Hello,

We sell toys and gadgets through electronics chains and online. For next season we need a small folding quadcopter with a camera, for beginners of fourteen and up who fly in the living room and the garden. It is a cheap product, and we plan on 100,000 a year.

Folded, with everything attached, it must go into a pouch of 145 x 95 x 65 mm. Ready to fly it may weigh 180 g at most, which keeps it well inside EU class C0. It carries no payload. We promise 15 minutes in calm air on one charge, and 100 m of range on 2.4 GHz. Dry weather only.

The pilot must be able to tilt the camera in flight, from level ahead to straight down. Sales want the three-lens look of current phones. One working camera there is enough, and the box will say so. The drone should hold its place indoors by itself and notice a wall on any side. At dusk it must be visible by its own light from both sides and from below.

Beginners land badly. Any one rotor has to take an upward push of 5 N without damage. Opening and folding must need no tools, and an opened drone must not fold itself in flight.

The battery must swap by hand, must not go in the wrong way up, and must charge from an ordinary USB-C charger in under four hours. One button on the drone must cut all drive power, whatever the software is doing.

The maker has its own moulding hall, tool room, board line and assembly lines. Stampings, springs, turned and die-cast parts, cut sheet, motors, cells and optics come from suppliers nearby.

Please send us a design we can tool.

Kind regards,
Product management

---

**A quarter-metre machine in a pouch**

Flight time comes first, because it sets the rotors and the cell. I budget 163 g, so each rotor lifts 0.163 x 9.81 / 4 = 0.40 N in hover. One lithium polymer cell of 2,000 mAh weighs 40 g and holds 7.4 Wh. If I use 80% of that and the drone draws 22 W, it hovers for 5.9 / 22 = 0.27 h, or 16 minutes. For a given thrust, rotor power goes roughly as one over the diameter. With 75 mm propellers, which would be easy to stow, the 22 W becomes about 34 W and the flight ends after 10 to 11 minutes. I take 115 mm.

Two cells in series would halve the current, but they need balancing and a step up from 5 V to charge. One cell it is, with 12 A at full thrust and 15 A when fresh. The cell is rated for 20 A.

Open, the rotors stand on a diagonal of 220 mm and sweep about 257 x 287 mm, so the arms must fold. The front arms swing back and the rear ones forward, along the body. At one height they would have to lie side by side, and another 17 mm motor cup on each flank would bring the width to about 116 mm. So I stack them. The undersides of the front arms are 34.8 mm above the ground and those of the rear arms 14.3 mm. The rear motors, folded, end at 30.9 mm, and the body's floor above them is at 34. The rear blades lie in those 3.1 mm, with only about 0.1 mm to spare. Mouldings vary by more than that, so that floor must be raised a little before release.

The arms are 74 mm from hinge to motor. Folded, the front cup then ends at the tail, about level with the battery. Front right and rear left are the same moulding, and the other two are its mirror image, so four arms need two cavities.

The blades hang loose on pivots 5.2 mm from the shaft. They fling out by themselves and fold along the arm. Hub and blades are nylon, which bends in a crash.

**Motors**

I buy 1304 outrunners of 4,500 rpm/V. That constant gives 2.1 mN m per ampere, so the controllers' limit of 4 A gives 8.5 mN m. I estimate 3.6 mN m in hover at 7,900 rpm, against 5 rated. At 11,000 rpm it grows with the square of speed to 7. Each shaft runs in two 1.5 x 4 x 2 mm ball bearings. Full thrust should be 0.78 N per rotor on a fresh cell and 0.60 N at 3.5 V, both still to be tested, together with the motor's heat, since 7 is above its rating.

**What keeps an arm open**

A metal pin and bushes would make a good hinge, but this is a cheap product that is folded a few times a day. Each arm ends in a moulded eye on a moulded post, 5.1 mm at its tip. The shell above closes over the eye and is screwed to the post from below.

A push of 5 N at the motor puts 5 x 74 = 370 N mm into the post. Below the eye the post is 5.2 mm outside and 3.1 mm inside, a section modulus of 12 mm³. That is 31 MPa even if the cap above gives no help, and ABS yields near 40. The beam is 8 mm wide and 10.4 mm high, 6.7 at its raised root, with a cored spine on one side, and I estimate 29 MPa in it, to be tested.

Under each eye sits an acetal washer with two bumps, keyed against turning and lifted by a coil spring. The spring has 0.7 mm wire and 1.5 working coils on a mean diameter of 6.3 mm: 6.3 N/mm, and 13 N when pressed from 6 to 3.94 mm. The bumps drop into notches of the eye, open and folded. With 35 degree flanks at a mean radius of 3.8 mm they hold 13 x 3.8 x tan 35° = 35 N mm before friction, and I expect about 70 with it. Rotor reaction and the arm's weight ask for 12. Each notch lies slightly past its stop, so the flank keeps pressing the arm against the stop and it cannot rattle.

The wires cannot go through the post, since the screw is there. They run in a lane beside the spine and in a groove outside the eye, 1.3 mm wide for 1.1 mm wire, then into a slack loop in the body.

**Shells, windows and boards**

At 100,000 a year the body is injection moulded. Cut carbon plate would be stiffer, but it would still need covers, cable guides and a battery bay. The main pieces are ABS with walls of about 1 mm, mostly with 0.6 to 2 degrees of draft. The arm slots and the tail notch of the top shell, where the two halves of the mould slide shut, lean 3.5 degrees.

A top shell, a middle frame and a lower shell make the body. The frame carries the front posts and the long main board. The lower shell carries the rear posts and the battery bay. A belly cover holds the bought video module, whose downward camera keeps the drone in place indoors.

One diffusing polycarbonate piece per arm shows in both sides and the underside, with a strip of LEDs behind it.

To notice walls I could fit four separate rangers. Instead, four infrared emitters of 120 degrees look ahead, astern and to each side, and one receiver hears them all. It looks down into an infrared-clear cap whose hollow cone mirrors level echoes upward. The cap's rim ends 2.6 mm above the ground and doubles as the belly's foot.

**The tilting eye**

The pod turns on two 5 mm trunnions between the belly cover's cheeks. Its 1.7 g servo rides inside, with the horn held by one trunnion. Pod and servo weigh about 5 g, and 5 g at 12 mm is 0.6 mN m, against 8 rated. The pod closes round a flange on each trunnion, so a side knock reaches both cheeks. Two of the three lenses are dummies.

**A pack that only goes in one way**

The pack slides in from the tail and clicks behind a 0.75 mm catch. A keel under it runs between two rails, which bar a pack that is upside down. The charger sits in the pack with its USB-C socket underneath, so the pack must come out to charge. A linear charger would lose (5 - 3.7) x 0.8 = 1 W in a small case; the switching one loses 0.2 W.

The button toggles the main switch in hardware, with no program between.

**Putting it together**

Each arm is finished first: motor, light strip, window, cover. Rear springs, washers and arms go on the lower shell, and the middle frame closes over them. Main board, nose and front arms follow, the plugs are pressed in from above, and the top shell goes on. The belly follows, on a coiled lead that draws out 60 mm, then the battery and the propellers. For service, the belly is off after four screws. Two of the top shell's four screws lie behind the camera pod and the battery, so belly and battery come off first; with the top shell off, both front arms are free. A rear arm means parting the whole body.

**Against the brief**

- Pouch: met. Folded it is about 128 x 82 x 55 mm over cups and blades, against 145 x 95 x 65.
- Mass: not shown yet. It is 163 g before the wires and the components on the boards, which add some grams, as will thicker hinges. They must be added up, and kept within the 17 g left under 180.
- Fifteen minutes: to be tested. I calculate 16 in calm hover, and the wires and components take most of that margin. An aged cell will miss it. Is your promise meant for a new pack only? If not, the pack needs a larger cell. The present one fills it, so the pack must get longer too, and the result may not fit under the 180 g or into the pouch.
- Range of 100 m, position hold and wall sensing: to be tested. The emitters cover the full circle.
- Class C0: met on mass, 163 g and some grams against 250; the speed and height limits are for the firmware and to be tested. The class also wants injury by the blades limited, and ours are bare, so that must be assessed.
- Tilt from level to straight down, three-lens look: met, with 90 degrees of travel and three lenses.
- Light to both sides and below: met; brightness at dusk to be tested.
- Push of 5 N: not met yet. The posts come to 31 MPa against about 40, but their roots have no radius, and the beam's 29 MPa is an estimate. A sharp corner adds half or more, and 31 x 1.5 = 46 MPa is past yield. The posts must become thicker, with a radius at the root and more than the present 1 mm of floor under them, all to be worked out together and then tested with the beam. Eye, washer and spring have to grow with them, the spring still pressing with 13 N; the rear hinges then move outward, clear of the battery, and the front ones upward, clear of the folded rear blades, for which the pouch has room.
- No tools, no folding in flight: met, 35 N mm against 12. The rear arms must fold before the front ones.
- Battery by hand, one way up: met. A thumb frees the latch, and upside down on the rails the pack would reach 17.2 + 18.2 = 35.4 mm, under a roof at 34.
- Charging: 2.0 / 0.8 = 2.5 h plus the taper; under four hours, to be tested.
- Power cut: met. The switch that the button opens feeds all four drives.
- Dry use: met. Nothing is sealed, and the vents are open.
- Cost: not costed; pieces and tools must be priced before release.

The weak spots are my own trades. Thrust falls to 1.5 times the weight on a low cell, so wind will push it about. The hinges run plastic on plastic and will gain play; repeated folding must show whether the eyes need bushes after all. At full thrust the motor's 58 N mm tips the eye against its cap. The front cap resists with 13 x 4.9 = 64, and the flat lug round the rear one also reaches 4.9 mm outward. That leaves only a tenth in hand, so this must be tested at full throttle on a fresh cell; if an eye tips, eye and cap must be wider.

The model that follows still has the thin posts with sharp roots on a thin floor, and the 0.1 mm gap above the folded rear blades. You should not release it for tooling until both are changed. The cell in it is still the 2,000 mAh one; that holds up the release if a new pack misses the 15 minutes in the test, or if you want them from an aged pack too.

design.py (build123d, millimetres) builds the pieces and their assembly, and ends with product, the parts list, where each made piece names the folder of its shop programs. Its other words: bodies: what moves as one, the first standing still; joins: how the copies of a body hold; joints: a tree, each at 0 in the pose drawn; after: joints that move first; holds_by: the pair that keeps a setting, or hand, or load; stops: copies that meet at the end of a range; followers: pushed along until they touch; springs: their two ends; cables: drawn only; order: each copy with the way it comes from, and how far; show: about six seconds of the product at work; comes_out: pulls right out; limbs: a latch, tab or flap that bends as part of its piece; yearly: how many are made in a year; spec: the ratings, loads, sizes and flows of such a product; drives: what moves each axis; tools: tool points with their payload; balances: it walks, flies, swims or balances. Part 1 of 3:

FILE: design.py
"""Folding camera quadcopter. The nose points to -x, the left side to -y; it stands on its legs and tail feet."""
import functools
import math
from bisect import bisect
from itertools import accumulate

from build123d import *


ADD, CUT, KEEP = Mode.ADD, Mode.SUBTRACT, Mode.INTERSECT
WALL, DRAFT = 1.0, 0.8
COVE = WALL / 2  # radius in the inside corners of walls, and at the roots of ribs and bosses
SHUT_OFF = 3.5  # lean of the edges along which the halves of a mould close on each other
SIDES = (-1, 1)


def polar(r, angle, about=(0, 0)):
    return about[0] + r * math.cos(math.radians(angle)), about[1] + r * math.sin(math.radians(angle))


def lean(height, draft=DRAFT):
    return abs(height) * math.tan(math.radians(draft))


# Thread-forming screws: pilot, clearance hole, counterbore, boss
SHELL_PILOT, SHELL_CLEAR, SHELL_SINK, SHELL_BOSS, SHELL_DEPTH = 1.1, 1.6, 3.0, 3.4, 4.6
ARM_PILOT, ARM_CLEAR, ARM_SINK, ARM_BOSS = 1.0, 1.4, 2.5, 3.0

# Arms, from the pivot: x along the beam, y toward the dog-leg, z from the underside
ARM_L, ARM_W, ARM_H, ARM_JOG, KNEE_X = 74, 8, 10.4, 7, 11
ARM_ROOF, ARM_WALL = 1.6, 1.35
ROOT_TURN = math.degrees(math.atan2(ARM_JOG, KNEE_X))
ROOT_Z, CRANK_X0, CRANK_X1 = 3.7, 20, 24
EYE_D, EYE_Z, EYE_EDGE, POST_TIP, POST_PLAY, POST_DRAFT = 9.8, 5.2, 0.3, 5.1, 0.15, 0.55
LANE_Y, GROOVE_R0, GROOVE_R1, GROOVE_WALL, GROOVE_IN, GROOVE_OUT = 1, 5, 6.3, 0.9, 62, 112  # the wires' lane in the beam and their groove round the eye
GROOVE_Z = ROOT_Z + 1.3
CUP_D, MOTOR_Z, CUP_VENT = 17, 6.6, (0.2, 2.6, 4, 5.6)
WINDOW_X0, WINDOW_X1, WINDOW_H, SLOT_W, SLOT_L = 35, 54.5, 5.6, 3.4, 17.6
WINDOW_X = (WINDOW_X0 + WINDOW_X1) / 2
COVER_T, COVER_PLAY, COVER_BOSS_Z = 1.2, 0.1, 2.4
GATE_FLAT = CUP_D / 2 - WALL - 0.6  # a flat on the cover's spigot keeps the stub of its gate off the cup
BEAM_SCREWS = [(x, ARM_JOG - 0.6) for x in (28, 61.5)]
STRIP_L, STRIP_W, STRIP_T, STRIP_Z, STRIP_PEGS = 19, 5.6, 0.8, 4.4, (-3.5, 7.5)
STRIP_PADS = [(-7.9, s * 0.75) for s in SIDES]
CORE_D, CORE_Y, CORE_PITCH, ROOT_CORES = 2.2, -1.45, (STRIP_PEGS[1] - STRIP_PEGS[0]) / 3, [(6.9, -1.2), (10.4, -1.45)]  # holes that core the spine

# Hinges: pivot, height of the arm's underside, heading of the right arm, angle of folding
FRONT = dict(x=-28, y=21, z=34.8, heading=114, fold=114)
REAR = dict(x=35.5, y=20.5, z=14.3, heading=61, fold=117.5)
LUG_RIM, SEAT_Z, FOLDED_STOP_Z, DETENT_T, DETENT_D = 3.2, 3.65, 6, 0.8, 9.6
KEY_L, KEY_W, KEY_LEAD, SLOT_LEAD = 3.3, 1.2, 0.8, 0.4  # the keys are 0.7 deep in their slots while the spring is still free
BUMP_H, BUMP_HALF, BUMP_R, NOTCH_H, FLANK_ANGLE, NOTCHES = 0.6, 0.2, 4.6, 0.55, 35, (-28, 93.5)
SPRING_D, SPRING_WIRE, SPRING_COILS, SPRING_L, SPRING_FREE = 7, 0.7, 1.5, 3.94, 6  # 13 N as fitted, which keeps the eye on its cap at full thrust
THRUST_Z, POST_Z = ARM_H + 0.03, ARM_H + 0.9
for hinge in (FRONT, REAR):  # each notch lies past its stop by the lead, so that its flank presses the arm against the stop
    lead = (NOTCHES[1] - NOTCHES[0] - hinge["fold"]) / 2
    hinge["bumps"] = NOTCHES[0] + lead
    hinge["washer"] = EYE_Z + NOTCH_H - lean(BUMP_R, lead) * math.tan(math.radians(FLANK_ANGLE)) - BUMP_H - DETENT_T
    hinge["spring"] = hinge["washer"] - SPRING_L

# Motors, from the underside of the base, and propellers, from the top of the bell
BELL_D, BELL_Z0, BELL_Z1, SHAFT_D = 16.6, 4.1, 10, 1.5
MOTOR_PCD, MOTOR_HOLES, MOTOR_BASE_T, MOTOR_TUBE, BELL_ROOF = 8, (0, 120, 240), 2.3, 8, 8.4
PROP_D, PIVOT_R, SLEEVE_D, BLADE_EYE_D, BLADE_T, HUB_Z0, HUB_Z1 = 115, 5.2, 3.4, 6.2, 1.3, 1.5, 2.4
KNOB_D, KNOB_H = 3.4, 3.6
# Blade sections: radius from the shaft, chord, pitch angle, thickness, sweep, lift
BLADE_ROWS = [(7.6, 3.8, 0, 1.2, 0, 0), (11.5, 4.4, 1, 1.2, 0, 0.05), (16, 6.6, 8, 1.15, -0.2, 0.5), (21.5, 10.8, 18, 1.05, -0.5, 0.55), (28, 13, 17, 1.0, -0.6, 0.2),
              (38, 12.2, 14.5, 0.9, -0.5, 0), (48, 9.8, 12, 0.8, -0.6, 0), (54.5, 7.4, 10.5, 0.75, -1.0, 0), (PROP_D / 2, 4.4, 10, 0.7, -1.6, 0)]
BLADE_SWING = (-134, 134)  # until the shank meets the middle of the hub
BLADE_EDGE, BLADE_CAMBER, BLADE_MID, BLADE_DRAFT = 0.45, 0.035, 0.75, 15

# Top shell: x, half width, crown
SEAM_Z, HOOD_FULL = 38, 4.5
HOOD_ROWS = [(-73, 5, 41), (-70, 10.8, 42.4), (-65.8, 16.2, 44.3), (-60, 21, 46.6), (-52.5, 24.7, 49.3), (-43, 26.5, 52), (-35, 26.5, 53.8), (-27, 25.6, 54.7),
             (-18, 22.2, 55), (-8, 18.6, 55), (2, 18, 54.2), (22, 18, 51), (38, 18, 46.8), (45, 17, 45), (48.5, 14.5, 43.2)]
BROW = [(-80, 37.7), (-60.5, 42), (-55.5, SEAM_Z - 1)]
BUTTON_X, BUTTON_D, BUTTON_SEAT, BUTTON_TOP, BUTTON_TRAVEL, BUTTON_FREE = 0, 7, 51.3, 54.5, 0.25, 0.4
HOOD_VENT_X, HOOD_VENT_L, HOOD_VENTS, VENT_W = 20, 12, (-4.5, -1.5, 1.5, 4.5), 1.3

# Middle frame
DECK_Z, DECK_EDGE, BODY_HALF, TAIL_X = 34, 0.6, 18, 48.5
DECK_TOP = DECK_Z + WALL
CHIN = [(-71.5, 0), (-70.6, 5), (-68, 11.5), (-64.5, 17.5), (-59.5, 21.8), (-52.5, 24.7), (-43, 26.5), (-35, 26.5)]
FLANK = [(-16, 26.5), (-8, 18.6), (2, BODY_HALF), (38, BODY_HALF), (45, 17), (TAIL_X, 14.5)]
CHIN_RECESSES, CHIN_RECESS_H = ([(-69.5, 10.2), (-66, 10.2), (-63.4, 14.4), (-66.5, 16)], [(-62.2, 15.9), (-61.5, 15), (-56.7, 18.3), (-57.4, 19.2)]), 0.25
CHIN_SCREW, TAIL_SCREW, DECK_BOSS_Z = (-63.5, 0), (43.5, 0), 37.2
TUB_SCREWS, TUB_JOINT_Z = [(-28.8, s * 8.5) for s in SIDES], 31
UPPER_LUG = [(27.6, 12.8), (28, 18.5), (31.8, 25.4, 4.5), (39.3, 25.4, 4.5), (42.6, 19.5), (43.7, 12.8)]
LOWER_LUG = [(26.8, 13), (26.8, 19.6, 1.5), (32, 25.7, 6), (39.3, 25.7, 6), (44.5, 19.6, 1.5), (44.5, 13)]
LUG_EAVE = 29.5
BEZEL = [(-68, 5), (-65.5, 11), (-61.5, 16.2), (-57, 19.3)]
BEZEL_TOP, EYE_LAMP, NOSE_LAMP_Z = 41.2, (-61.5, 13.5, 38.2), 38.9

# Lower shell and belly
TUB_X0, TUB_X1, TUB_HALF, TUB_Z, TUB_STEP_X, TUB_FRONT_Z = -34.5, 47.5, 13.85, 10, 10.5, 14.2
SILL_Z, RAIL_Z, RAIL_Y = 15.6, 17.2, 8.6
PAN_X0, PAN_X1, PAN_HALF, PAN_Z, PAN_VENTS = 15, 33, 8.5, 8.8, (-5.6, -2.8, 0, 2.8, 5.6)
BELLY_X0, BELLY_X1, BELLY_HALF, BELLY_Z = -35.6, 9.6, 15.3, 7.8
BELLY_SCREWS = [(x, s * 7.2) for x in (-19, 1) for s in SIDES]
VIDEO_X0, VIDEO_Z, VIDEO_T, LEAD_X, FRONT_NOTCHES = -34, 10.3, 0.8, -29.2, [(4.5, 11), (7, 21.8)]
RECEIVER_X, DOWN_CAMERA_X, GROUND_LAMPS = -21.5, -14, [(-7, s * 4.5) for s in SIDES]
PANEL_X0, PANEL_X1, PANEL_STEP = -29.6, -18, 0.5
CAP_D, CAP_TIP, CAP_Z = 5.9, 4.8, 2.6
CAP_SPIGOT, CAP_TOP, CAP_BORE, CAP_FLOOR, CAP_CONE = 5.3, 9.8, 3.2, 5.9, 3.8

# Camera pod, from the tilt axis
TILT_X, TILT_Z, CHEEK_IN, CHEEK_R, CHEEK_H = -54.4, 17.6, 13.5, 6.2, 11.2
BARREL_D, BARREL_Y, TRUNNION_D, TRUNNION_Y, POD_HALF, POD_BACK, POD_WALL = 12, 13.25, 5, 11, 11, 11.8, 1.1
FLANGE_D, FLANGE_T, GUSSET_X, GUSSET_T, POD_SHIFT = 7, 1, 10.8, 1.6, 4.5
POD_SECTION = [(8, -9.3), (10.2, -7.3), (POD_HALF, 7), (8, 10.4)]
POD_FACE = [(6, -8.6), (7.3, -7.4), (9.8, 7.2), (7.7, 10)]
POD_FACE_X, POD_RAKE, POD_SHOULDER_X = -11.3, 7, -4.8
LENSES, LENS_D, LENS_RING_D = [(-4.8, 6), (4.8, 6), (0, -3.2)], 4, 6.4
LENS_FLAT = LENS_D / 2 - 0.4  # a flat under the rim keeps the stub of the gate off the seat
POD_SCREWS, POD_JOINT_X = [(s * 4.8, 6.4) for s in SIDES], 9.2
SERVO_L, SERVO_T, SERVO_Y0, SERVO_Y1, SERVO_NOSE = 13.5, 6.2, -7, 6, 3.1

# Battery pack
PACK_X0, PACK_X1, PACK_HALF, PACK_Z0, PACK_Z1, PACK_WALL = -24, 53, 12.5, 15.7, 32.9, 1.1
KEEL_HALF, REBATE_Z = RAIL_Y - 0.1, RAIL_Z + 0.1  # the keel runs between the bay's rails, which bar a pack that is upside down
CELL_X0, CELL_L, CELL_W, CELL_H, CELL_Z, CELL_PLAY = -15, 60, 22, 13.2, REBATE_Z + PACK_WALL, 0.6  # the cell may swell 1.3 under the lid
LATCH_X0, LATCH_X1, LATCH_HALF, LATCH_ROOT, LATCH_CATCH, LATCH_PLAY, LATCH_LIFT, LATCH_STOP = 33.5, 51, 6, 1.9, 0.75, 0.45, 5.4, 1.9
CHARGER_X, CHARGER_Z, CHARGER_L, CHARGER_HALF, CHARGER_T = -18.5, 17, 15.7, 11, 0.8  # the board stands upright; its own x runs up from its lower edge
CHARGER_NOTCH = (CELL_Z + 0.1 - CHARGER_Z, KEEL_HALF - PACK_WALL - 0.2)
CHARGER_VENT = (-22.2, -20.2, 8.9, 10.4)
SOCKET_HALF, SOCKET_Z, SOCKET_LEG_X, SOCKET_FLARE, USB_X = 5.7, 25.2, 11.5, 0.7, 2.2
USB_LEGS = [(USB_X + x, s * 4.32) for x in (-0.8, 3) for s in SIDES]
BLADE_CONTACT = dict(x=-23.5, y=3.5, w=6, t=0.6, z=26.5)

# Main board
BOARD_X0, BOARD_X1, BOARD_HALF, BOARD_Z, BOARD_T = -53.5, 40.5, 14, 37.3, 1.0
BOARD_TOP = BOARD_Z + BOARD_T
BOARD_SCREWS = [(x, s * 11.3) for x in (-24, 37.8) for s in SIDES]
ARM_PLUG_Y, ARM_PLUG_PITCH, LAMP_PLUG_Y, LAMP_PLUG_PITCH = 6.9, 1.7, 11.3, 1.2
FRONT.update(plug=-35.5, lamp_plug=-29.7, lamp_turn=90)
REAR.update(plug=27, lamp_plug=33.5, lamp_turn=270)
NOSE_PLUG, BELLY_PLUG = ((-29.3, 0), 90), ((-8, -10.9), 180)  # place and turn
NOSE_PLUG_H, NOSE_PLUG_PITCH, SIGNAL_PLUG_H = 3.8, 0.8, 6.3
SIDE_EMITTERS, TAIL_EMITTER = [((-15.7, s * 12.6), 90 * s) for s in SIDES], ((39.1, 5.5), 0)  # place and heading
SIDE_EMITTER_H, TAIL_EMITTER_H, EMITTER_REACH, EMITTER_PITCH = 4.5, 1.6, 3.9, 2.54
BAROMETER, BAROMETER_H, FOAM_W, FOAM_H, ANTENNA_AT = (6.5, 10), 0.95, 5, 3, (39, -5)


def box(x0, x1, y0, y1, r=0):
    return [(x0, y0, r), (x1, y0, r), (x1, y1, r), (x0, y1, r)]


def sided(points, side):
    return [(p[0], side * p[1], *p[2:]) for p in points]


def both(points):
    """A whole outline from its half on +y."""
    return list(points) + [p for p in sided(points, -1)[::-1] if p[1]]


def inset(points, by):
    """An outline of corners (x, y) or (x, y, radius), moved inward."""
    spots = [Vector(*p[:2]) for p in points]
    way = math.copysign(1, sum(a.cross(b).Z for a, b in zip(spots, spots[1:] + spots[:1])))
    out = []
    for k, p in enumerate(spots):
        u, v = (p - spots[k - 1]).normalized(), (spots[(k + 1) % len(spots)] - p).normalized()
        q = p + Vector(-u.Y - v.Y, u.X + v.X) * (way * by / (1 + u.dot(v)))
        r = points[k][2] if len(points[k]) > 2 else 0
        out.append((q.X, q.Y, r and max(r - by * math.copysign(1, way * u.cross(v).Z), 0.1)))
    return out


def sketch(points, plane):
    with BuildSketch(plane) as s:
        with BuildLine():
            Polyline(*[p[:2] for p in points], close=True)
        make_face()
        for p in points:
            if len(p) > 2 and p[2]:
                fillet(s.vertices().sort_by_distance(p[:2])[0], p[2])
    return s.sketch


def pad(points, z0, z1, draft=DRAFT, mode=ADD, on=Plane.XY):
    """The outline at z0, drawn to z1 and narrowing on the way."""
    if draft:
        return loft([sketch(points, on.offset(z0)), sketch(inset(points, math.copysign(lean(z1 - z0, draft), draft)), on.offset(z1))], ruled=True, mode=mode)
    return extrude(sketch(points, on.offset(z0)), z1 - z0, dir=on.z_dir, mode=mode)


def peg(at, d, z0, z1, draft=DRAFT, mode=ADD, on=Plane.XY, tip=None):
    """A round of diameter d at z0, narrowing toward z1."""
    tip = d - 2 * lean(z1 - z0, draft) if tip is None else tip
    plane = Plane(on.from_local_coords((*at, z0)), x_dir=on.x_dir, z_dir=on.z_dir * math.copysign(1, z1 - z0))
    return add(Solid.make_cylinder(d / 2, abs(z1 - z0), plane) if tip == d else Solid.make_cone(d / 2, tip / 2, abs(z1 - z0), plane), mode=mode)


def cove(piece, z, where=lambda edge: True):
    """Rounds the sharp inside corners round the piece's level faces at height z."""
    corners = []
    for floor in piece.faces().filter_by_position(Axis.Z, z - 0.001, z + 0.001).filter_by(lambda f: f.bounding_box().size.Z < 0.01):
        up = floor.normal_at() * 0.05
        corners += [e for e in floor.edges() if where(e) and any(piece.part.is_inside(e @ 0.5 + up + (e % 0.5).cross(up) * s) for s in SIDES)]
    fillet(corners, COVE)


def screw_hole(at, z0, z1, pilot=SHELL_PILOT, on=Plane.XY):
    """A cored pilot hole with its lead-in."""
    peg(at, pilot, z0, z1, 0, CUT, on)
    peg(at, pilot + 0.4, z0, z0 + math.copysign(0.3, z1 - z0), mode=CUT, on=on, tip=pilot - 0.1)


def sunk_hole(at, z0, seat, z1, sink=SHELL_SINK, clear=SHELL_CLEAR, on=Plane.XY):
    peg(at, sink, seat, z0, -0.6, CUT, on)
    peg(at, clear, seat, z1, 0, CUT, on)


def turned(points, angle, about=(0, 0), side=1):
    c, s = math.cos(math.radians(angle)), math.sin(math.radians(angle))
    return [(about[0] + p[0] * c - p[1] * s, side * (about[1] + p[0] * s + p[1] * c), *p[2:]) for p in points]


ALONG_Y = Plane.XZ  # sketches in (x, z); the offset runs toward -y
ALONG_X = Plane.YZ  # sketches in (y, z)


# ---------------------------------------------------------------- arms

def beam_outline():
    half, mitre = ARM_W / 2, ARM_W / 2 * math.tan(math.radians(ROOT_TURN / 2))
    return [polar(half, ROOT_TURN - 90), (KNEE_X + mitre, ARM_JOG - half), (ARM_L, ARM_JOG - half), (ARM_L, ARM_JOG + half), (KNEE_X - mitre, ARM_JOG + half), polar(half, ROOT_TURN + 90)]


def under_crank(lift=0):
    """What lies beneath the raised root of an arm, seen from the side."""
    shift = lift * 0.4
    return [(-10, -2), (CRANK_X1 + shift, -2), (CRANK_X1 + shift, lift), (CRANK_X0 + shift, ROOT_Z + lift), (-10, ROOT_Z + lift)]


def window_outline(play=0, bottom=0):
    return [(WINDOW_X0 - play, bottom), (WINDOW_X1 + play, bottom), (WINDOW_X1 + play - 0.1, WINDOW_H + play, 1.5 + play), (WINDOW_X0 - play + 0.1, WINDOW_H + play, 1.5 + play)]


def window_slot(play=0):
    return box(WINDOW_X - SLOT_L / 2 - play, WINDOW_X + SLOT_L / 2 + play, ARM_JOG - SLOT_W / 2 - play, ARM_JOG + SLOT_W / 2 + play, 1.5 + play)


CUP = (ARM_L, ARM_JOG)
FRONT_LEG = box(-4.3, 6.4, -3.7, 3.7, 1.8), box(-0.8, 5.7, -2.5, 2.5, 1.6)  # sections at the top and at the tip, about the motor's axis
REAR_FOOT = box(-2.2, 6, -3.7, 3.7, 1.4), box(-1.5, 5.7, -3.5, 3.5, 1.4)


def groove_mouth(r, y):
    """Where a side of the wires' groove, which runs round the post at radius r, meets the line y beside the root's axis."""
    return (r - y * math.sin(math.radians(GROOVE_IN))) / math.cos(math.radians(GROOVE_IN)), y


def groove_outline(r, y, overrun=0.3):
    """All between the post and that side of the groove."""
    bend, end = (GROOVE_OUT - GROOVE_IN) / 2, polar(overrun, GROOVE_OUT + 90)
    return turned([end, (groove_mouth(r, y)[0], 0), groove_mouth(r, y), (*polar(r / math.cos(math.radians(bend)), GROOVE_IN + bend), r), polar(r, GROOVE_OUT, end)], ROOT_TURN)


def spine_outline():
    """The solid side of the beam, from the eye to the outer screw. The wires' lane runs beside it."""
    back, end, mitre = 0.7 - ARM_W / 2, BEAM_SCREWS[1][0] + 1.8, math.tan(math.radians(ROOT_TURN / 2))
    return [*turned([(0, back)], ROOT_TURN), (KNEE_X - back * mitre, ARM_JOG + back), (end, ARM_JOG + back), (end, ARM_JOG + LANE_Y, 1), (KNEE_X - LANE_Y * mitre, ARM_JOG + LANE_Y),
            *turned([(groove_mouth(GROOVE_R0, LANE_Y)[0] - 0.5, LANE_Y), (0, LANE_Y)], ROOT_TURN)]


def ridge(half_top, z0, z1):
    """Section of the detent's bump and of its notches."""
    run = (z1 - z0) / math.tan(math.radians(FLANK_ANGLE))
    return [(-half_top - run, z0), (half_top + run, z0), (half_top, z1), (-half_top, z1)]


@functools.cache
def make_arm_a():
    """Front right and rear left: a beam with a cored spine, the hinge eye at one end and the motor cup at the other."""
    roof, floor, step = ARM_H - ARM_ROOF, MOTOR_Z - WALL, COVER_BOSS_Z + 0.1
    with BuildPart() as arm:
        pad(beam_outline(), 0, ARM_H, 0.6)
        chamfer(arm.edges().group_by(Axis.Z)[-1].filter_by(lambda e: e.length > ARM_W + 1), 0.4)
        pad(groove_outline(GROOVE_R1 + GROOVE_WALL, ARM_W / 2 - 0.6), GROOVE_Z, ARM_H, 0.6)
        peg(CUP, CUP_D, 0, ARM_H, 0.6)
        peg(CUP, CUP_D - 2 * WALL, 0, floor, mode=CUT)
        peg(CUP, CUP_D - 2.1 * WALL, ARM_H, MOTOR_Z, mode=CUT)
        cove(arm, floor)
        cove(arm, MOTOR_Z)
        room, rebate = ([(min(x, ARM_L - 5.5), y) for x, y, _ in inset(beam_outline(), by)] for by in (ARM_WALL, WALL))
        pad(room, 0, roof, 0.6, CUT)
        pad(groove_outline(GROOVE_R1, ARM_W / 2 - ARM_WALL - 0.3, 0.6), 0, roof, 0.6, CUT)
        pad(spine_outline(), roof + 0.2, 2, 0.6)
        pad(groove_outline(GROOVE_R0, LANE_Y - 0.3, 0.25), roof + 0.2, GROOVE_Z, 0.6)
        peg((0, 0), EYE_D, EYE_Z, ARM_H)
        with BuildPart(mode=CUT):  # walls and spine step back for the cover and the light strip
            pad(rebate, 0, roof, 0.6)
            x0, x1, top = BEAM_SCREWS[0][0] + 2.3, WINDOW_X1 + 0.2, WINDOW_H + 0.1
            pad([(-10, -2), (90, -2), (90, step), (x1 + 0.1, step), (x1, top), (x0, top), (x0 - 0.1, step), (CRANK_X1 - 0.6, step), (CRANK_X0 + 0.7, GROOVE_Z), (-10, GROOVE_Z)], -20, 10, 0, KEEP, ALONG_Y)
        pad(groove_outline(GROOVE_R1 + GROOVE_WALL + 0.2, ARM_W / 2, 0.6), 0, GROOVE_Z, 0.6, CUT)
        with BuildPart(mode=CUT):  # the motor's plug passes through the floor of the cup
            peg(CUP, CUP_D - 2.3 * WALL, floor - COVE, MOTOR_Z + COVE, 0)
            pad(box(ARM_L - CUP_D / 2, ARM_L - 4.6, ARM_JOG - 4.8, ARM_JOG + 4.8), 0, ARM_H, 0, KEEP)
        pad(under_crank(), -20, 10, 0, CUT, ALONG_Y)
        peg((0, 0), EYE_D + 0.6, 0, EYE_Z, 0, CUT)
        bore = POST_TIP + POST_PLAY
        peg((0, 0), bore, ARM_H, EYE_Z, -POST_DRAFT, CUT)
        peg((0, 0), bore + 0.1 + 2 * EYE_EDGE, EYE_Z, EYE_Z + EYE_EDGE + 0.1, mode=CUT, tip=bore - 0.1)
        for angle in NOTCHES:  # the detent's notches for the open and the folded arm
            pad(ridge(BUMP_HALF, EYE_Z - 0.1, EYE_Z + NOTCH_H), -5.1, 5.1, 0, CUT, ALONG_X.rotated((0, 0, angle)))
        pad(window_outline(0.1, -1), -20, 10, 0, CUT, ALONG_Y)
        places = [WINDOW_X + STRIP_PEGS[0] + CORE_PITCH * (k + 0.5) for k in range(-8, 5)]
        for at in (*turned(ROOT_CORES, ROOT_TURN), *[(x, ARM_JOG + CORE_Y) for x in places if abs(x - BEAM_SCREWS[0][0]) > CORE_D]):
            peg(at, CORE_D + 2 * lean(roof, 0.6), 0, roof, 0.6, CUT)
        cove(arm, roof, where=lambda e: e.length > WALL)
        pad(turned(box(-1.3, 2.4, CORE_Y, LANE_Y + 0.3), 0, (WINDOW_X + STRIP_PADS[0][0], ARM_JOG)), WINDOW_H, WINDOW_H + 1, mode=CUT)  # room for the strip's solder joints
        for at in BEAM_SCREWS:
            peg(at, ARM_BOSS - 0.4, step + 0.1, COVER_BOSS_Z, 0)
            screw_hole(at, COVER_BOSS_Z, 7.4, ARM_PILOT)
        for x in STRIP_PEGS:
            peg((WINDOW_X + x, ARM_JOG), 1.8, WINDOW_H + 0.2, STRIP_Z + STRIP_T)
            peg((WINDOW_X + x, ARM_JOG), 1.2, STRIP_Z + STRIP_T, STRIP_Z - 0.2, 5)
        peg(CUP, 4.2, MOTOR_Z - 2, MOTOR_Z + 1, 0, CUT)
        for angle in MOTOR_HOLES:  # symmetric about the leads, so that one motor fits both hands
            peg(polar(MOTOR_PCD / 2, angle, CUP), 1.8, MOTOR_Z - 2, MOTOR_Z + 1, 0, CUT)
    return arm.part


def mirrored(shape):
    with BuildPart() as other:
        add(mirror(shape, Plane.XZ, mode=Mode.PRIVATE))
    return other.part


def make_arm_b():
    """Front left and rear right."""
    return mirrored(make_arm_a())


def arm_cover(top, tip, height):
    """The underside of an arm, with a wing that closes the wires' groove and a leg under the cup."""
    with BuildPart() as cover:
        with BuildPart():
            pad(inset(beam_outline(), WALL + COVER_PLAY), 0, EYE_Z, 0.6)
            pad(under_crank(), -20, 10, 0, CUT, ALONG_Y)
            pad([(-10, 9), *under_crank(COVER_T)[:1:-1], (90, COVER_T), (90, 9)], -20, 10, 0, CUT, ALONG_Y)
        pad(groove_outline(GROOVE_R1 + GROOVE_WALL, ARM_W / 2), ROOT_Z, ROOT_Z + COVER_T, 0)
        peg((0, 0), EYE_D + 0.4, 0, EYE_Z, 0, CUT)
        peg(turned(ROOT_CORES, ROOT_TURN)[0], CORE_D, ROOT_Z + COVER_T, EYE_Z + 1.2, 3)  # a peg in the spine locates the inner end
        with BuildPart() as spigot:  # it stands in the cup and takes the leg's loads
            peg(CUP, CUP_D - 2 * (WALL + COVER_PLAY), 0, MOTOR_Z - WALL)
            chamfer(spigot.edges().group_by(Axis.Z)[-1], COVE - COVER_PLAY)
            pad(turned(box(-CUP_D, GATE_FLAT, -CUP_D, CUP_D), 0, CUP), 0, MOTOR_Z, mode=KEEP)
        with BuildPart(mode=CUT):
            peg(CUP, CUP_D - 4 * WALL - 3 * COVER_PLAY, MOTOR_Z - WALL, COVER_T)
            pad(turned(box(-CUP_D, GATE_FLAT - WALL - COVER_PLAY, -CUP_D, CUP_D), 0, CUP), MOTOR_Z, 0, mode=KEEP)
        for at in BEAM_SCREWS:
            peg(at, 4.35, 0, COVER_BOSS_Z)
        pad(window_slot(0.1), -1, COVER_T + 1, 0, CUT)
        top, tip = (turned(s, 0, CUP) for s in (top, tip))
        loft([sketch(top, Plane.XY), sketch(tip, Plane.XY.offset(-height))], ruled=True)
        loft([sketch(inset(top, WALL), Plane.XY.offset(COVER_T)), sketch(inset(tip, WALL), Plane.XY.offset(COVER_T - height))], ruled=True, mode=CUT)
        for s in SIDES:  # vents under the motor
            pad(turned(sided(box(*CUP_VENT), s), 0, CUP), 0, COVER_T, 0, CUT)
        for at in BEAM_SCREWS:
            sunk_hole(at, 0, 1.3, COVER_BOSS_Z, ARM_SINK, ARM_CLEAR)
    return cover.part


@functools.cache
def make_front_cover_a():
    return arm_cover(*FRONT_LEG, FRONT["z"])


def make_front_cover_b():
    return mirrored(make_front_cover_a())


@functools.cache
def make_rear_cover_a():
    return arm_cover(*REAR_FOOT, 4)


def make_rear_cover_b():
    return mirrored(make_rear_cover_a())


def make_light_window():
    """One translucent moulding shows in both sides and in the underside of an arm."""
    with BuildPart() as window:
        pad(box(WINDOW_X0 - 1, WINDOW_X1 + 1, ARM_JOG - ARM_W / 2, ARM_JOG + ARM_W / 2), 0, WINDOW_H + 1, 0.6)
        pad(window_outline(), -20, 10, 0, KEEP, ALONG_Y)
        inside = ARM_W / 2 - WALL - 0.05
        pad(box(WINDOW_X0 - 2, WINDOW_X1 + 2, ARM_JOG - inside, ARM_JOG + inside), WINDOW_H + 1, COVER_T + 1.1, 0.6, CUT)
        pad(box(WINDOW_X0 - 2, WINDOW_X1 + 2, ARM_JOG - ARM_W / 2 + WALL, ARM_JOG + ARM_W / 2 - WALL), -1, COVER_T, 0, CUT)
        pad(window_slot(), COVER_T, 0, 0)
        for x in (WINDOW_X0 + 3.6, WINDOW_X1 - 1.2):  # ledges for the light strip
            pad(box(x - 0.2, x + WALL, ARM_JOG - 3.2, ARM_JOG + 3.2), COVER_T + 0.5, STRIP_Z, 0.6)
    return window.part


def make_light_strip():
    with BuildPart() as strip:
        pad(box(-STRIP_L / 2, STRIP_L / 2, -STRIP_W / 2, STRIP_W / 2), 0, STRIP_T, 0)
        for x in STRIP_PEGS:
            peg((x, 0), 1.3, 0, STRIP_T, 0, CUT)
        for at in STRIP_PADS:
            peg(at, 0.6, 0, STRIP_T, 0, CUT)
    return strip.part


def make_detent_washer():
    """A cam ring that slides on the post: two pointed keys keep it from turning, and its spring lifts two bumps into the notches of the eye."""
    with BuildPart() as washer:
        peg((0, 0), DETENT_D, 0, DETENT_T, 0)
        peg((0, 0), POST_TIP + 0.5, 0, DETENT_T, 0, CUT)
        for s in SIDES:
            pad(ridge(BUMP_HALF, DETENT_T, DETENT_T + BUMP_H), s * 3, s * BUMP_R, 0, on=ALONG_X)
            with BuildPart():
                pad(sided(box(-KEY_W / 2, KEY_W / 2, SPRING_D / 2 + 0.25, BUMP_R + 0.1), s), 0, -KEY_L, 0.6)
                pad([(-KEY_W, 0), (-KEY_W / 2, KEY_LEAD - KEY_L), (-0.35, -KEY_L), (0.35, -KEY_L), (KEY_W / 2, KEY_LEAD - KEY_L), (KEY_W, 0)], -6, 6, 0, KEEP, ALONG_Y)
    return washer.part


def make_detent_spring():
    with BuildPart() as spring:
        peg((0, 0), SPRING_D, 0, SPRING_L, 0)
        peg((0, 0), SPRING_D - 2 * SPRING_WIRE, 0, SPRING_L, 0, CUT)
    return spring.part


# ---------------------------------------------------------------- motors and propellers

def make_motor_base():
    with BuildPart() as base:
        peg((0, 0), 6, 0, MOTOR_BASE_T, 0)
        peg((0, 0), 5.2, 0, MOTOR_TUBE, 0)
        for angle in MOTOR_HOLES:
            peg(polar(MOTOR_PCD / 2, angle), 3, 0, MOTOR_BASE_T, 0)
            peg(polar(MOTOR_PCD / 2, angle), 1.6, 0, MOTOR_BASE_T, 0, CUT)
        peg((0, 0), 4, 0, MOTOR_TUBE, 0, CUT)
        with BuildPart():
            peg((0, 0), 4, 2, MOTOR_TUBE - 2, 0)
            peg((0, 0), 3, 2, MOTOR_TUBE - 2, 0, CUT)
    return base.part


def make_motor_stator():
    """Nine wound teeth, 13 across and 4 high, and the tab that takes the three leads."""
    z0, z1 = 3.7, 7.7
    with BuildPart() as stator:
        peg((0, 0), 13, z0, z1, 0)
        peg((0, 0), 12, z0, z1, 0, CUT)
        peg((0, 0), 6.6, z0, z1, 0)
        for k in range(9):
            pad(turned(box(3.2, 6.2, -0.5, 0.5), 180 + 40 * k), z0, z1, 0)
            pad(turned([(3.6, -1), (5.7, -1.6), (5.7, 1.6), (3.6, 1)], 180 + 40 * k), z0 - 0.6, z1 + 0.45, 0)
            pad(turned(box(5.8, 7, -0.4, 0.4), 160 + 40 * k), z0, z1, 0, CUT)
        pad(box(-5.8, -4.6, -1.8, 1.8), 0.3, z0 - 0.4, 0)
        peg((0, 0), 5.2, 0, BELL_Z1, 0, CUT)
    return stator.part


def make_motor_bearing():  # 681X, 1.5 x 4 x 2
    with BuildPart() as bearing:
        peg((0, 0), 4, 0, 2, 0)
        peg((0, 0), SHAFT_D, 0, 2, 0, CUT)
    return bearing.part


def make_motor_bell():
    """The can with its twelve magnets, shaft and retaining clip."""
    with BuildPart() as bell:
        peg((0, 0), BELL_D, BELL_Z0, BELL_Z1, 0)
        chamfer(bell.edges().group_by(Axis.Z)[-1], 0.5)
        peg((0, 0), BELL_D - 1.2, BELL_Z0, BELL_ROOF, 0, CUT)
        for k in range(12):
            pad(turned(box(6.7, 7.8, -1.4, 1.4), 30 * k), BELL_Z0, BELL_ROOF - 0.5, 0)
        for angle in (-30, 30, 150, 210):  # cooling holes
            peg(polar(5.2, angle), 2.6, BELL_ROOF, BELL_Z1, 0, CUT)
        for s in SIDES:
            peg((0, s * PIVOT_R), 1.6, BELL_ROOF, BELL_Z1, 0, CUT)
        peg((0, 0), SHAFT_D - 0.04, -0.9, BELL_Z1 + 2, 0)
        peg((0, 0), 2.4, MOTOR_TUBE + 0.05, BELL_ROOF, 0)
        peg((0, 0), 3, -0.4, -0.05, 0)
    return bell.part


def make_propeller_hub():
    """A bridge with two sleeves on which the blades swing, centred on the shaft by its middle boss."""
    with BuildPart() as hub:
        pad(box(-2.6, 2.6, -PIVOT_R - 2.6, PIVOT_R + 2.6, 2.5), HUB_Z0, HUB_Z1, 0)
        peg((0, 0), KNOB_D, HUB_Z1, KNOB_H, 3)
        chamfer(hub.edges().group_by(Axis.Z)[-1], 0.5)
        for y in (-PIVOT_R, 0, PIVOT_R):
            peg((0, y), SLEEVE_D, HUB_Z0, 0, 0)
        for s in SIDES:
            peg((0, s * PIVOT_R), 1.8, 0, HUB_Z1, 0, CUT)
        peg((0, 0), SHAFT_D + 0.12, 0, KNOB_H - 1.1, 0, CUT)
    return hub.part


def camber_line(row, u):
    """A point of a blade section's middle line; u runs from -1 at the trailing edge to 1 at the leading edge."""
    r, chord, pitch, _, sweep, lift = row
    rise = u * chord / 2 * math.sin(math.radians(pitch)) + BLADE_CAMBER * chord * min(pitch / 10, 1) * (0.5 - u * u)
    return Vector(r - PIVOT_R, sweep + u * chord / 2 * math.cos(math.radians(pitch)), BLADE_MID + lift + rise)


def blade_section(row):
    """The back is a little narrower than the face, and shorter at the tip: the edges have draft."""
    spots = [-1, -0.7, -0.3, 0.2, 0.6, 0.85, 1]
    edge = max(BLADE_EDGE, row[3] * 0.8 - row[2] * 0.04)
    half = [Vector(0, 0, edge + (row[3] - edge) * (1 - u * u) * (1 + 0.4 * u)) / 2 for u in spots]
    back, face = ([camber_line(row, u) + h * s for u, h in zip(spots, half)] for s in (1, -1))
    back = [p - Vector(0, u * lean(edge, BLADE_DRAFT)) for p, u in zip(back, spots)]
    if row is BLADE_ROWS[-1]:
        back, face = ([p - Vector(lean(p.Z - face[0].Z, BLADE_DRAFT), 0) for p in line] for line in (back, face))
    return Face(Wire([Edge.make_spline(back, parameters=spots), Edge.make_line(back[-1], face[-1]), Edge.make_spline(face, parameters=spots), Edge.make_line(face[0], back[0])]))


@functools.cache
def blade_foil():
    return Solid.make_loft([blade_section(row).outer_wire() for row in BLADE_ROWS])


@functools.cache
def make_blade_a():
    """For the rotors that turn anticlockwise, seen from above."""
    with BuildPart() as blade:
        add(blade_foil())
        peg((0, 0), BLADE_EYE_D, BLADE_MID - BLADE_T / 2, BLADE_MID + BLADE_T / 2, 8)
        peg((0, 0), SLEEVE_D + 0.2, -1, 3, 0, CUT)
    return blade.part


def make_blade_b():
    return mirrored(make_blade_a())


# ---------------------------------------------------------------- body

def hood_section(x, half, crown, floor):
    """A full, rounded arch over the seam."""
    high, tilt = crown - floor, lean(crown - floor, 2)
    turns = [k * math.pi / 400 for k in range(401)]
    rise = [abs(math.sin(t)) ** (2 / HOOD_FULL) if 0 < k < 400 else 0 for k, t in enumerate(turns)]
    fine = [Vector(x, (half - tilt * r) * math.copysign(abs(math.cos(t)) ** (2 / HOOD_FULL), math.cos(t)), floor + high * r) for t, r in zip(turns, rise)]
    run = [0, *accumulate((b - a).length for a, b in zip(fine, fine[1:]))]
    spots = [(bisect(run, s := run[-1] * k / 18) - 1, s) for k in range(1, 18)]
    points = [fine[0], *(fine[i] + (fine[i + 1] - fine[i]) * ((s - run[i]) / (run[i + 1] - run[i])) for i, s in spots), fine[-1]]
    ways = [Vector(0, -tilt, way * high).normalized() * (run[-1] / 18) for way in (1, -1)]
    return Wire([Edge.make_spline(points, ways, parameters=list(range(19)), scale=False), Edge.make_line(fine[-1], fine[0])])


def evened(rows, count=34):
    """Rows at even steps, on curves that pass through the given ones and never overshoot them."""
    steps = [math.dist(a[:2], b[:2]) for a, b in zip(rows, rows[1:])]
    rates = [[(v - u) / h for u, v in zip(a, b)] for a, b, h in zip(rows, rows[1:], steps)]
    slopes = [rates[0], *([2 * p * q / (p + q) if p * q > 0 else 0 for p, q in zip(a, b)] for a, b in zip(rates, rates[1:])), rates[-1]]
    out = []
    for i in range(count):
        s, k = i * sum(steps) / (count - 1), 0
        while k < len(steps) - 1 and s > steps[k]:
            s, k = s - steps[k], k + 1
        t, h = s / steps[k], steps[k]
        out.append([(1 + 2 * t) * (1 - t) ** 2 * a + t * (1 - t) ** 2 * h * p + t * t * (3 - 2 * t) * b + t * t * (t - 1) * h * q for a, b, p, q in zip(rows[k], rows[k + 1], slopes[k], slopes[k + 1])])
    return out


@functools.cache
def hood_body(wall=0.0):
    """The hood's skin, or the room that lies wall inside it. Nose and tail lean in."""
    rows = HOOD_ROWS
    if wall:
        plan = inset(both([r[:2] for r in rows]), wall)
        rows = [(x, half, r[2] - wall * 1.05 + 0.3 * max(x - r[0], 0)) for (x, half, _), r in zip(plan, rows)]
    body = Solid.make_loft([hood_section(*row, SEAM_Z - 0.2 * wall) for row in evened(rows)])
    x0, x1 = rows[0][0] + 0.02, rows[-1][0] - 0.02
    return body & extrude(sketch([(x0, 36), (x1, 36), (x1 - 0.6, 60), (x0 + 0.6, 60)], ALONG_Y), 40, both=True, mode=Mode.PRIVATE)


def hinge_frame(hinge, side, fold=0):
    """Puts an outline from the axes of an arm's root (along it, toward the dog-leg) on the body."""
    hand = 1 if hinge is FRONT else -1
    angle = hinge["heading"] + hand * (ROOT_TURN - fold)
    return lambda points: turned(sided(points, hand), angle, (hinge["x"], hinge["y"]), side)


def hinge_post(hinge, side, underside):
    """The post with its screw hole, the well of the detent spring with two funnelled key slots, and the braced stops for the open and the folded arm"""
    at, z = (hinge["x"], side * hinge["y"]), hinge["z"]
    floor, root, face = z + hinge["spring"], z + hinge["spring"] - 0.3, ARM_W / 2 - lean(ROOT_Z, 0.6) - 0.03
    opened, folded = hinge_frame(hinge, side), hinge_frame(hinge, side, hinge["fold"])
    if hinge is FRONT:
        open_stop = opened([(8.8, face), (11.6, face), (11.6, face + 6.5), (10.2, face + 6.5), (10.2, face + 1.5), (8.8, face + 1.5)])
        folded_stop = folded([(8.5, -face), (11.5, -face), (11.5, -face - 5), (10.1, -face - 5), (10.1, -face - 1.5), (8.5, -face - 1.5)])
    else:
        open_stop, folded_stop = opened(box(8.4, 10.6, face, face + 1.5)), folded(box(4.2, 6.4, -face - 1.5, -face))
        pad(sided([(44.4, TUB_HALF - 0.55), (45.7, TUB_HALF - 0.55), (45.7, 18.4), (46.9, 20.9), (45.2, 20.6), (44.4, 19)], side), root, z + ARM_H - 0.5, 0.6)
        pad(sided(box(26.9, 28.2, TUB_HALF - 0.55, 19.9), side), root, z + FOLDED_STOP_Z, 0.6)
    peg(at, DETENT_D + 2 * lean(SEAT_Z), root, z + SEAT_Z)
    peg(at, SPRING_D + 0.55, z + SEAT_Z, floor, mode=CUT)
    half, mouth = KEY_W / 2 + 0.06, SEAT_Z - SLOT_LEAD
    slot = [(half - lean(SEAT_Z, 0.6), hinge["spring"]), (half, mouth), (half + SLOT_LEAD, SEAT_Z)]
    bumps = side * (hinge["heading"] + (1 if hinge is FRONT else -1) * hinge["bumps"])
    pad(slot + [(-u, v) for u, v in slot[::-1]], -5.2, 5.2, 0, CUT, Plane((*at, z), x_dir=polar(1, bumps), z_dir=polar(1, bumps - 90)))
    peg(at, POST_TIP + 2 * lean(z + POST_Z - floor, POST_DRAFT), root, z + POST_Z - 0.3, tip=POST_TIP)
    peg(at, POST_TIP, z + POST_Z - 0.3, z + POST_Z, tip=POST_TIP - 0.6)
    sunk_hole(at, underside, z + POST_Z - 1.2, z + POST_Z)
    pad(open_stop, root, z + ARM_H - 0.5, 0.6)
    pad(folded_stop, root, z + FOLDED_STOP_Z, 0.6)


def hinge_cap(hinge, side, d, top, cored):
    """The boss that takes the post's tip and its screw, and on which the eye bears"""
    at, z = (hinge["x"], side * hinge["y"]), hinge["z"]
    peg(at, d, z + THRUST_Z, top, -DRAFT)
    peg(at, POST_TIP + POST_PLAY, z + THRUST_Z, z + POST_Z + cored, 0.6, CUT)
    peg(at, ARM_BOSS + 0.15, z + POST_Z + cored, z + POST_Z, 0.6)
    screw_hole(at, z + POST_Z, z + POST_Z + SHELL_DEPTH)


def arm_slot(side):
    return [*hinge_frame(FRONT, side)([(0, 6), (22, 6)]), (-12.7, side * 34), (-12.7, side * 17), (-30, side * 15)]


def tail_notch():
    return box(TAIL_X - 2.5, TAIL_X + 1.5, TAIL_EMITTER[0][1] - 3.4, TAIL_EMITTER[0][1] + 3.4)


def make_top_shell():
    with BuildPart() as hood:
        add(hood_body())
        add(hood_body(WALL), mode=CUT)
        pad([(-80, SEAM_Z - 1), *BROW], -40, 40, 0, CUT, ALONG_Y)
        for s in SIDES:
            pad(arm_slot(s), SEAM_Z - 1, FRONT["z"] + THRUST_Z + 0.2, SHUT_OFF, CUT)
        with BuildPart():  # bosses and ribs
            for s in SIDES:
                hinge_cap(FRONT, s, EYE_D, 56, 2.6)
                pad(box(-67, -64.5, s * 8 - 0.45, s * 8 + 0.45), BEZEL_TOP, 50, -0.6)
            for at in (CHIN_SCREW, TAIL_SCREW):
                peg(at, SHELL_BOSS - 0.2, DECK_BOSS_Z, 50, -DRAFT)
                screw_hole(at, DECK_BOSS_Z, DECK_BOSS_Z + SHELL_DEPTH)
            peg((BUTTON_X, 0), BUTTON_D + 2.4, BUTTON_SEAT, 56, -DRAFT)
            add(hood_body(WALL / 2) + Solid.make_box(112, 8, 3, Plane((-66, -4, SEAM_Z - 2))), mode=KEEP)
        peg((BUTTON_X, 0), BUTTON_D + 0.4, BUTTON_SEAT - 1, 57, -DRAFT, CUT)
        for y in HOOD_VENTS:
            pad(box(HOOD_VENT_X, HOOD_VENT_X + HOOD_VENT_L, y - VENT_W / 2, y + VENT_W / 2), 44, 53, -DRAFT, CUT)
        pad(tail_notch(), SEAM_Z - 1, BOARD_TOP + TAIL_EMITTER_H + 1.8, SHUT_OFF, CUT)  # for the tail's infrared emitter
    return hood.part


def deck_sketch(z, by):
    plan = [p[:2] for p in inset(both(CHIN + FLANK), by)]
    n = len(CHIN) - 1
    with BuildSketch(Plane.XY.offset(z)) as s:
        with BuildLine():
            Spline(*plan[-n:], *plan[:n + 1], tangents=((-1, 0), (1, 0)))
            Polyline(*plan[n:len(plan) - n + 1])
        make_face()
    return s.sketch


def make_middle_frame():
    """Chin, shoulders and the roof of the battery bay; it carries the front posts and the main board."""
    lug_z = REAR["z"] + THRUST_Z
    with BuildPart() as deck:
        loft([deck_sketch(DECK_Z, DECK_EDGE), deck_sketch(DECK_Z + DECK_EDGE, -0.06), deck_sketch(SEAM_Z, 0)], ruled=True)
        loft([deck_sketch(DECK_TOP, WALL + 0.06), deck_sketch(SEAM_Z, WALL)], ruled=True, mode=CUT)
        pad([(-80, DECK_TOP), (-60, DECK_TOP), (-56.3, SEAM_Z + 0.1), (-80, SEAM_Z + 0.1)], -40, 40, 0, CUT, ALONG_Y)
        for s in SIDES:
            with BuildPart():
                pad(sided(UPPER_LUG, s), lug_z, DECK_TOP - 0.1, -DRAFT)
                pad([(s * BODY_HALF, DECK_TOP), (s * 28, LUG_EAVE), (s * 28, 36), (s * BODY_HALF, 36)], 20, 50, 0, CUT, ALONG_X)
            pad(sided([(28.6, 13.8), (28.9, 16.8), (42, 16.8), (42.4, 13.8)], s), lug_z, DECK_Z, mode=CUT)
            pad(sided([(29.5, 17.8), (31.6, 17.8), (31.6, 22.9), (29.2, 18.4)], s), lug_z, 31, mode=CUT)
            pad(sided([(39.4, 17.8), (41.6, 17.8), (41.4, 19.2), (39.4, 22.9)], s), lug_z, 31, mode=CUT)
            hinge_cap(REAR, s, 7.6, 30, 3.4)
            pad(sided([(-23.5, 22.6), (-8.4, 17.4), (-6, 17.7), (-9, 18.7), (-23.2, 23.5)], s), DECK_TOP - 0.3, SEAM_Z)
            pad(sided(box(-55.9, -55, 17.5, 23.3), s), DECK_TOP - 0.3, SEAM_Z)  # backs the bezel
            pad(sided(box(-69.2, -68.1, 1, 4), s), DECK_TOP - 0.3, DECK_TOP + 0.9)
            for outline in CHIN_RECESSES:
                pad(sided(outline, s), DECK_Z - 0.1, DECK_Z + CHIN_RECESS_H, 20, CUT)
            for x in (4, 20):  # tongues that line up the top shell
                pad(sided(box(x, x + 6, 15.6, 17.2), s), DECK_TOP - 0.3, SEAM_Z)
                pad(sided(box(x + 0.1, x + 5.9, 15.7, 16.85), s), SEAM_Z, SEAM_Z + 1, 3)
        for at in (CHIN_SCREW, TAIL_SCREW):
            peg(at, 5, DECK_TOP - 0.3, DECK_BOSS_Z)
            sunk_hole(at, DECK_Z, DECK_BOSS_Z - WALL, DECK_BOSS_Z)
        for at in BOARD_SCREWS:
            peg(at, SHELL_BOSS, DECK_TOP - 0.3, BOARD_Z)
            peg(at, ARM_PILOT, DECK_Z, BOARD_Z, 0, CUT)
        for at in ((BUTTON_X, 0), *[(BOARD_X0 + 7, s * (BOARD_HALF - 1)) for s in SIDES]):  # rests under the button and the board's front
            peg(at, 2, DECK_TOP - 0.3, BOARD_Z)
        for at in TUB_SCREWS:
            peg(at, SHELL_BOSS, DECK_Z + 0.3, TUB_JOINT_Z)
            peg(at, SHELL_BOSS, DECK_TOP - 0.3, TUB_JOINT_Z + SHELL_DEPTH + WALL)
            screw_hole(at, TUB_JOINT_Z, TUB_JOINT_Z + SHELL_DEPTH)
        cove(deck, DECK_TOP, where=lambda e: e.center().X > BEZEL[0][0] + WALL)
        for s in SIDES:
            hinge_post(FRONT, s, DECK_Z)
            pad(sided(box(29.4, 39.6, 14.1, 16.6), s), DECK_Z - 1, DECK_TOP + 1, 0, CUT)  # lets a rear arm's plug through
        pad(box(-33, -19.7, -5, 5, 1), DECK_Z, DECK_TOP, 0, CUT)  # battery contacts and the belly's leads
    return deck.part


def tub_outline():
    return box(TUB_X0, TUB_X1, -TUB_HALF, TUB_HALF, 1.5)

def make_lower_shell():
    """The battery bay, with the rear posts, the vented pan and the tail feet."""
    lug_z, lug_top = REAR["z"] + REAR["spring"] - WALL, REAR["z"] + LUG_RIM
    with BuildPart() as tub:
        pad(tub_outline(), DECK_Z, TUB_Z)
        chamfer(tub.edges().group_by(Axis.Z)[0], 0.6)
        pad([(-40, 5), (TUB_STEP_X + 0.2, 5), (TUB_STEP_X, TUB_FRONT_Z), (-40, TUB_FRONT_Z)], -20, 20, 0, CUT, ALONG_Y)
        pad(box(PAN_X0, PAN_X1, -PAN_HALF, PAN_HALF, 1), TUB_Z, PAN_Z, 15)
        for s in SIDES:
            pad(sided(box(11.2, 17.5, 13, 15.4), s), DECK_Z, TUB_Z + 0.8)
            with BuildPart():
                pad(sided(box(12.2, 16.4, 14.5, BODY_HALF), s), DECK_Z, 22.5)
                pad([(s * 14, 36), (s * 19, 36), (s * 19, 25.8), (s * 14, 22.1)], 10, 20, 0, KEEP, ALONG_X)
            pad(sided(LOWER_LUG, s), lug_top, lug_z)
            with BuildPart():  # the posts beside the battery's mouth narrow upward
                pad(inset(tub_outline(), -0.25), RAIL_Z - 0.6, DECK_Z, 0.6)
                pad(sided(box(43, 50, 12, 16), s), TUB_Z, DECK_Z, 0, KEEP)
            loft([sketch(sided(box(36.4, 46.8, 9.8, 13.1, 0.6), s), Plane.XY.offset(TUB_Z + 0.5)), sketch(sided(box(40.6, 46.4, 10, 12.2, 0.6), s), Plane.XY)], ruled=True)
        with BuildPart(mode=CUT):
            pad(inset(tub_outline(), WALL), DECK_Z, TUB_Z + WALL)
            pad([(-40, 5), (TUB_STEP_X + WALL + 0.2, 5), (TUB_STEP_X + WALL, TUB_FRONT_Z + WALL), (-40, TUB_FRONT_Z + WALL)], -20, 20, 0, CUT, ALONG_Y)
            for s in SIDES:  # rails that carry and centre the battery
                pad(sided(box(PACK_X0 - 0.5, TUB_X1, RAIL_Y, RAIL_Y + WALL), s), RAIL_Z, TUB_Z, -0.5, CUT)
        pad(box(PAN_X0 + WALL, PAN_X1 - WALL, WALL - PAN_HALF, PAN_HALF - WALL), TUB_Z + WALL, PAN_Z + WALL, 8, CUT)
        pad(box(PACK_X0 - 1.2, PACK_X0, TUB_SCREWS[0][1] - 0.4, TUB_SCREWS[1][1] + 0.4), TUB_FRONT_Z + 0.5, SOCKET_Z, 0.5)  # stops the battery and keeps the lead away from it
        for at in TUB_SCREWS:
            peg(at, 5.3, TUB_FRONT_Z + 0.5, TUB_JOINT_Z, 0.6)
            pad(box(at[0], PACK_X0 - 0.3, at[1] - 0.5, at[1] + 0.5), TUB_FRONT_Z + 0.5, 22, 0.5)
        for at in BELLY_SCREWS:
            peg(at, SHELL_BOSS, TUB_FRONT_Z + 0.5, VIDEO_Z + VIDEO_T)
        for z in (PAN_Z + WALL, TUB_Z + WALL, lug_z, TUB_FRONT_Z, TUB_FRONT_Z + WALL):
            cove(tub, z)
        for y in PAN_VENTS:
            pad(box(PAN_X0 + 2, PAN_X1 - 2, y - VENT_W / 2, y + VENT_W / 2), PAN_Z, TUB_Z + WALL, 0, CUT)
        pad(box(40, 45.8, -5.8, 5.8, 1), TUB_Z, TUB_Z + WALL + COVE, 0, CUT)
        pad(box(44.6, 50, -12.75, 12.75), DECK_Z + 1, RAIL_Z, 0.6, CUT)  # the battery's mouth
        pad(box(44.6, 50, -RAIL_Y - 0.05, RAIL_Y + 0.05), RAIL_Z, SILL_Z, 0.6, CUT)
        pad(box(PACK_X0 + 0.2, 50, -RAIL_Y - 0.35, RAIL_Y + 0.35), RAIL_Z, RAIL_Z - 0.5, 45, CUT)  # the rails' edges clear the root of the keel
        pad(box(LEAD_X - 3, LEAD_X + 3, -4.8, 4.8, 1), TUB_FRONT_Z, TUB_FRONT_Z + WALL, 0, CUT)  # for the belly's lead and its plug
        for s in SIDES:
            pad(sided(box(13.3, 15.3, 14.2, 16.9), s), DECK_Z, 25.5, mode=CUT)
            pad(sided(box(27.2, 44.1, 12, 16), s), DECK_Z + 1, lug_top, 0.6, CUT)
            pad(sided(inset(LOWER_LUG, WALL)[1:-1] + [(43.5, 14), (27.8, 14)], s), lug_top, lug_z + WALL, mode=CUT)
            hinge_post(REAR, s, lug_z)
        for at in TUB_SCREWS:
            sunk_hole(at, TUB_FRONT_Z, TUB_JOINT_Z - WALL, TUB_JOINT_Z)
        for at in BELLY_SCREWS:
            screw_hole(at, VIDEO_Z + VIDEO_T, TUB_FRONT_Z + WALL)
    return tub.part


def belly_section(by, z_top):
    """The whole of the belly cover's section: a flat side that flares under the shoulders, and its mirror image."""
    foot = BELLY_HALF - lean(TILT_Z - BELLY_Z, 0.6)
    waist = BELLY_HALF + lean(29 - TILT_Z, 0.6)
    half = [(foot - by, BELLY_Z + by, 1.2 - by), (waist - by, 29 + 0.2 * by, 6 + by), (waist + 2 - 1.1 * abs(by), DECK_Z - 0.8 + 0.2 * by), (waist + 2.02 - 1.1 * abs(by), z_top)]
    return half + [(-y, *rest) for y, *rest in half[::-1]]


def shut_edge(x, z0, z1):
    """The ends of an edge that leans aft on its way up, so that the halves of the mould can close along it."""
    return [(x, z0), (x + lean(z1 - z0, SHUT_OFF), z1)]
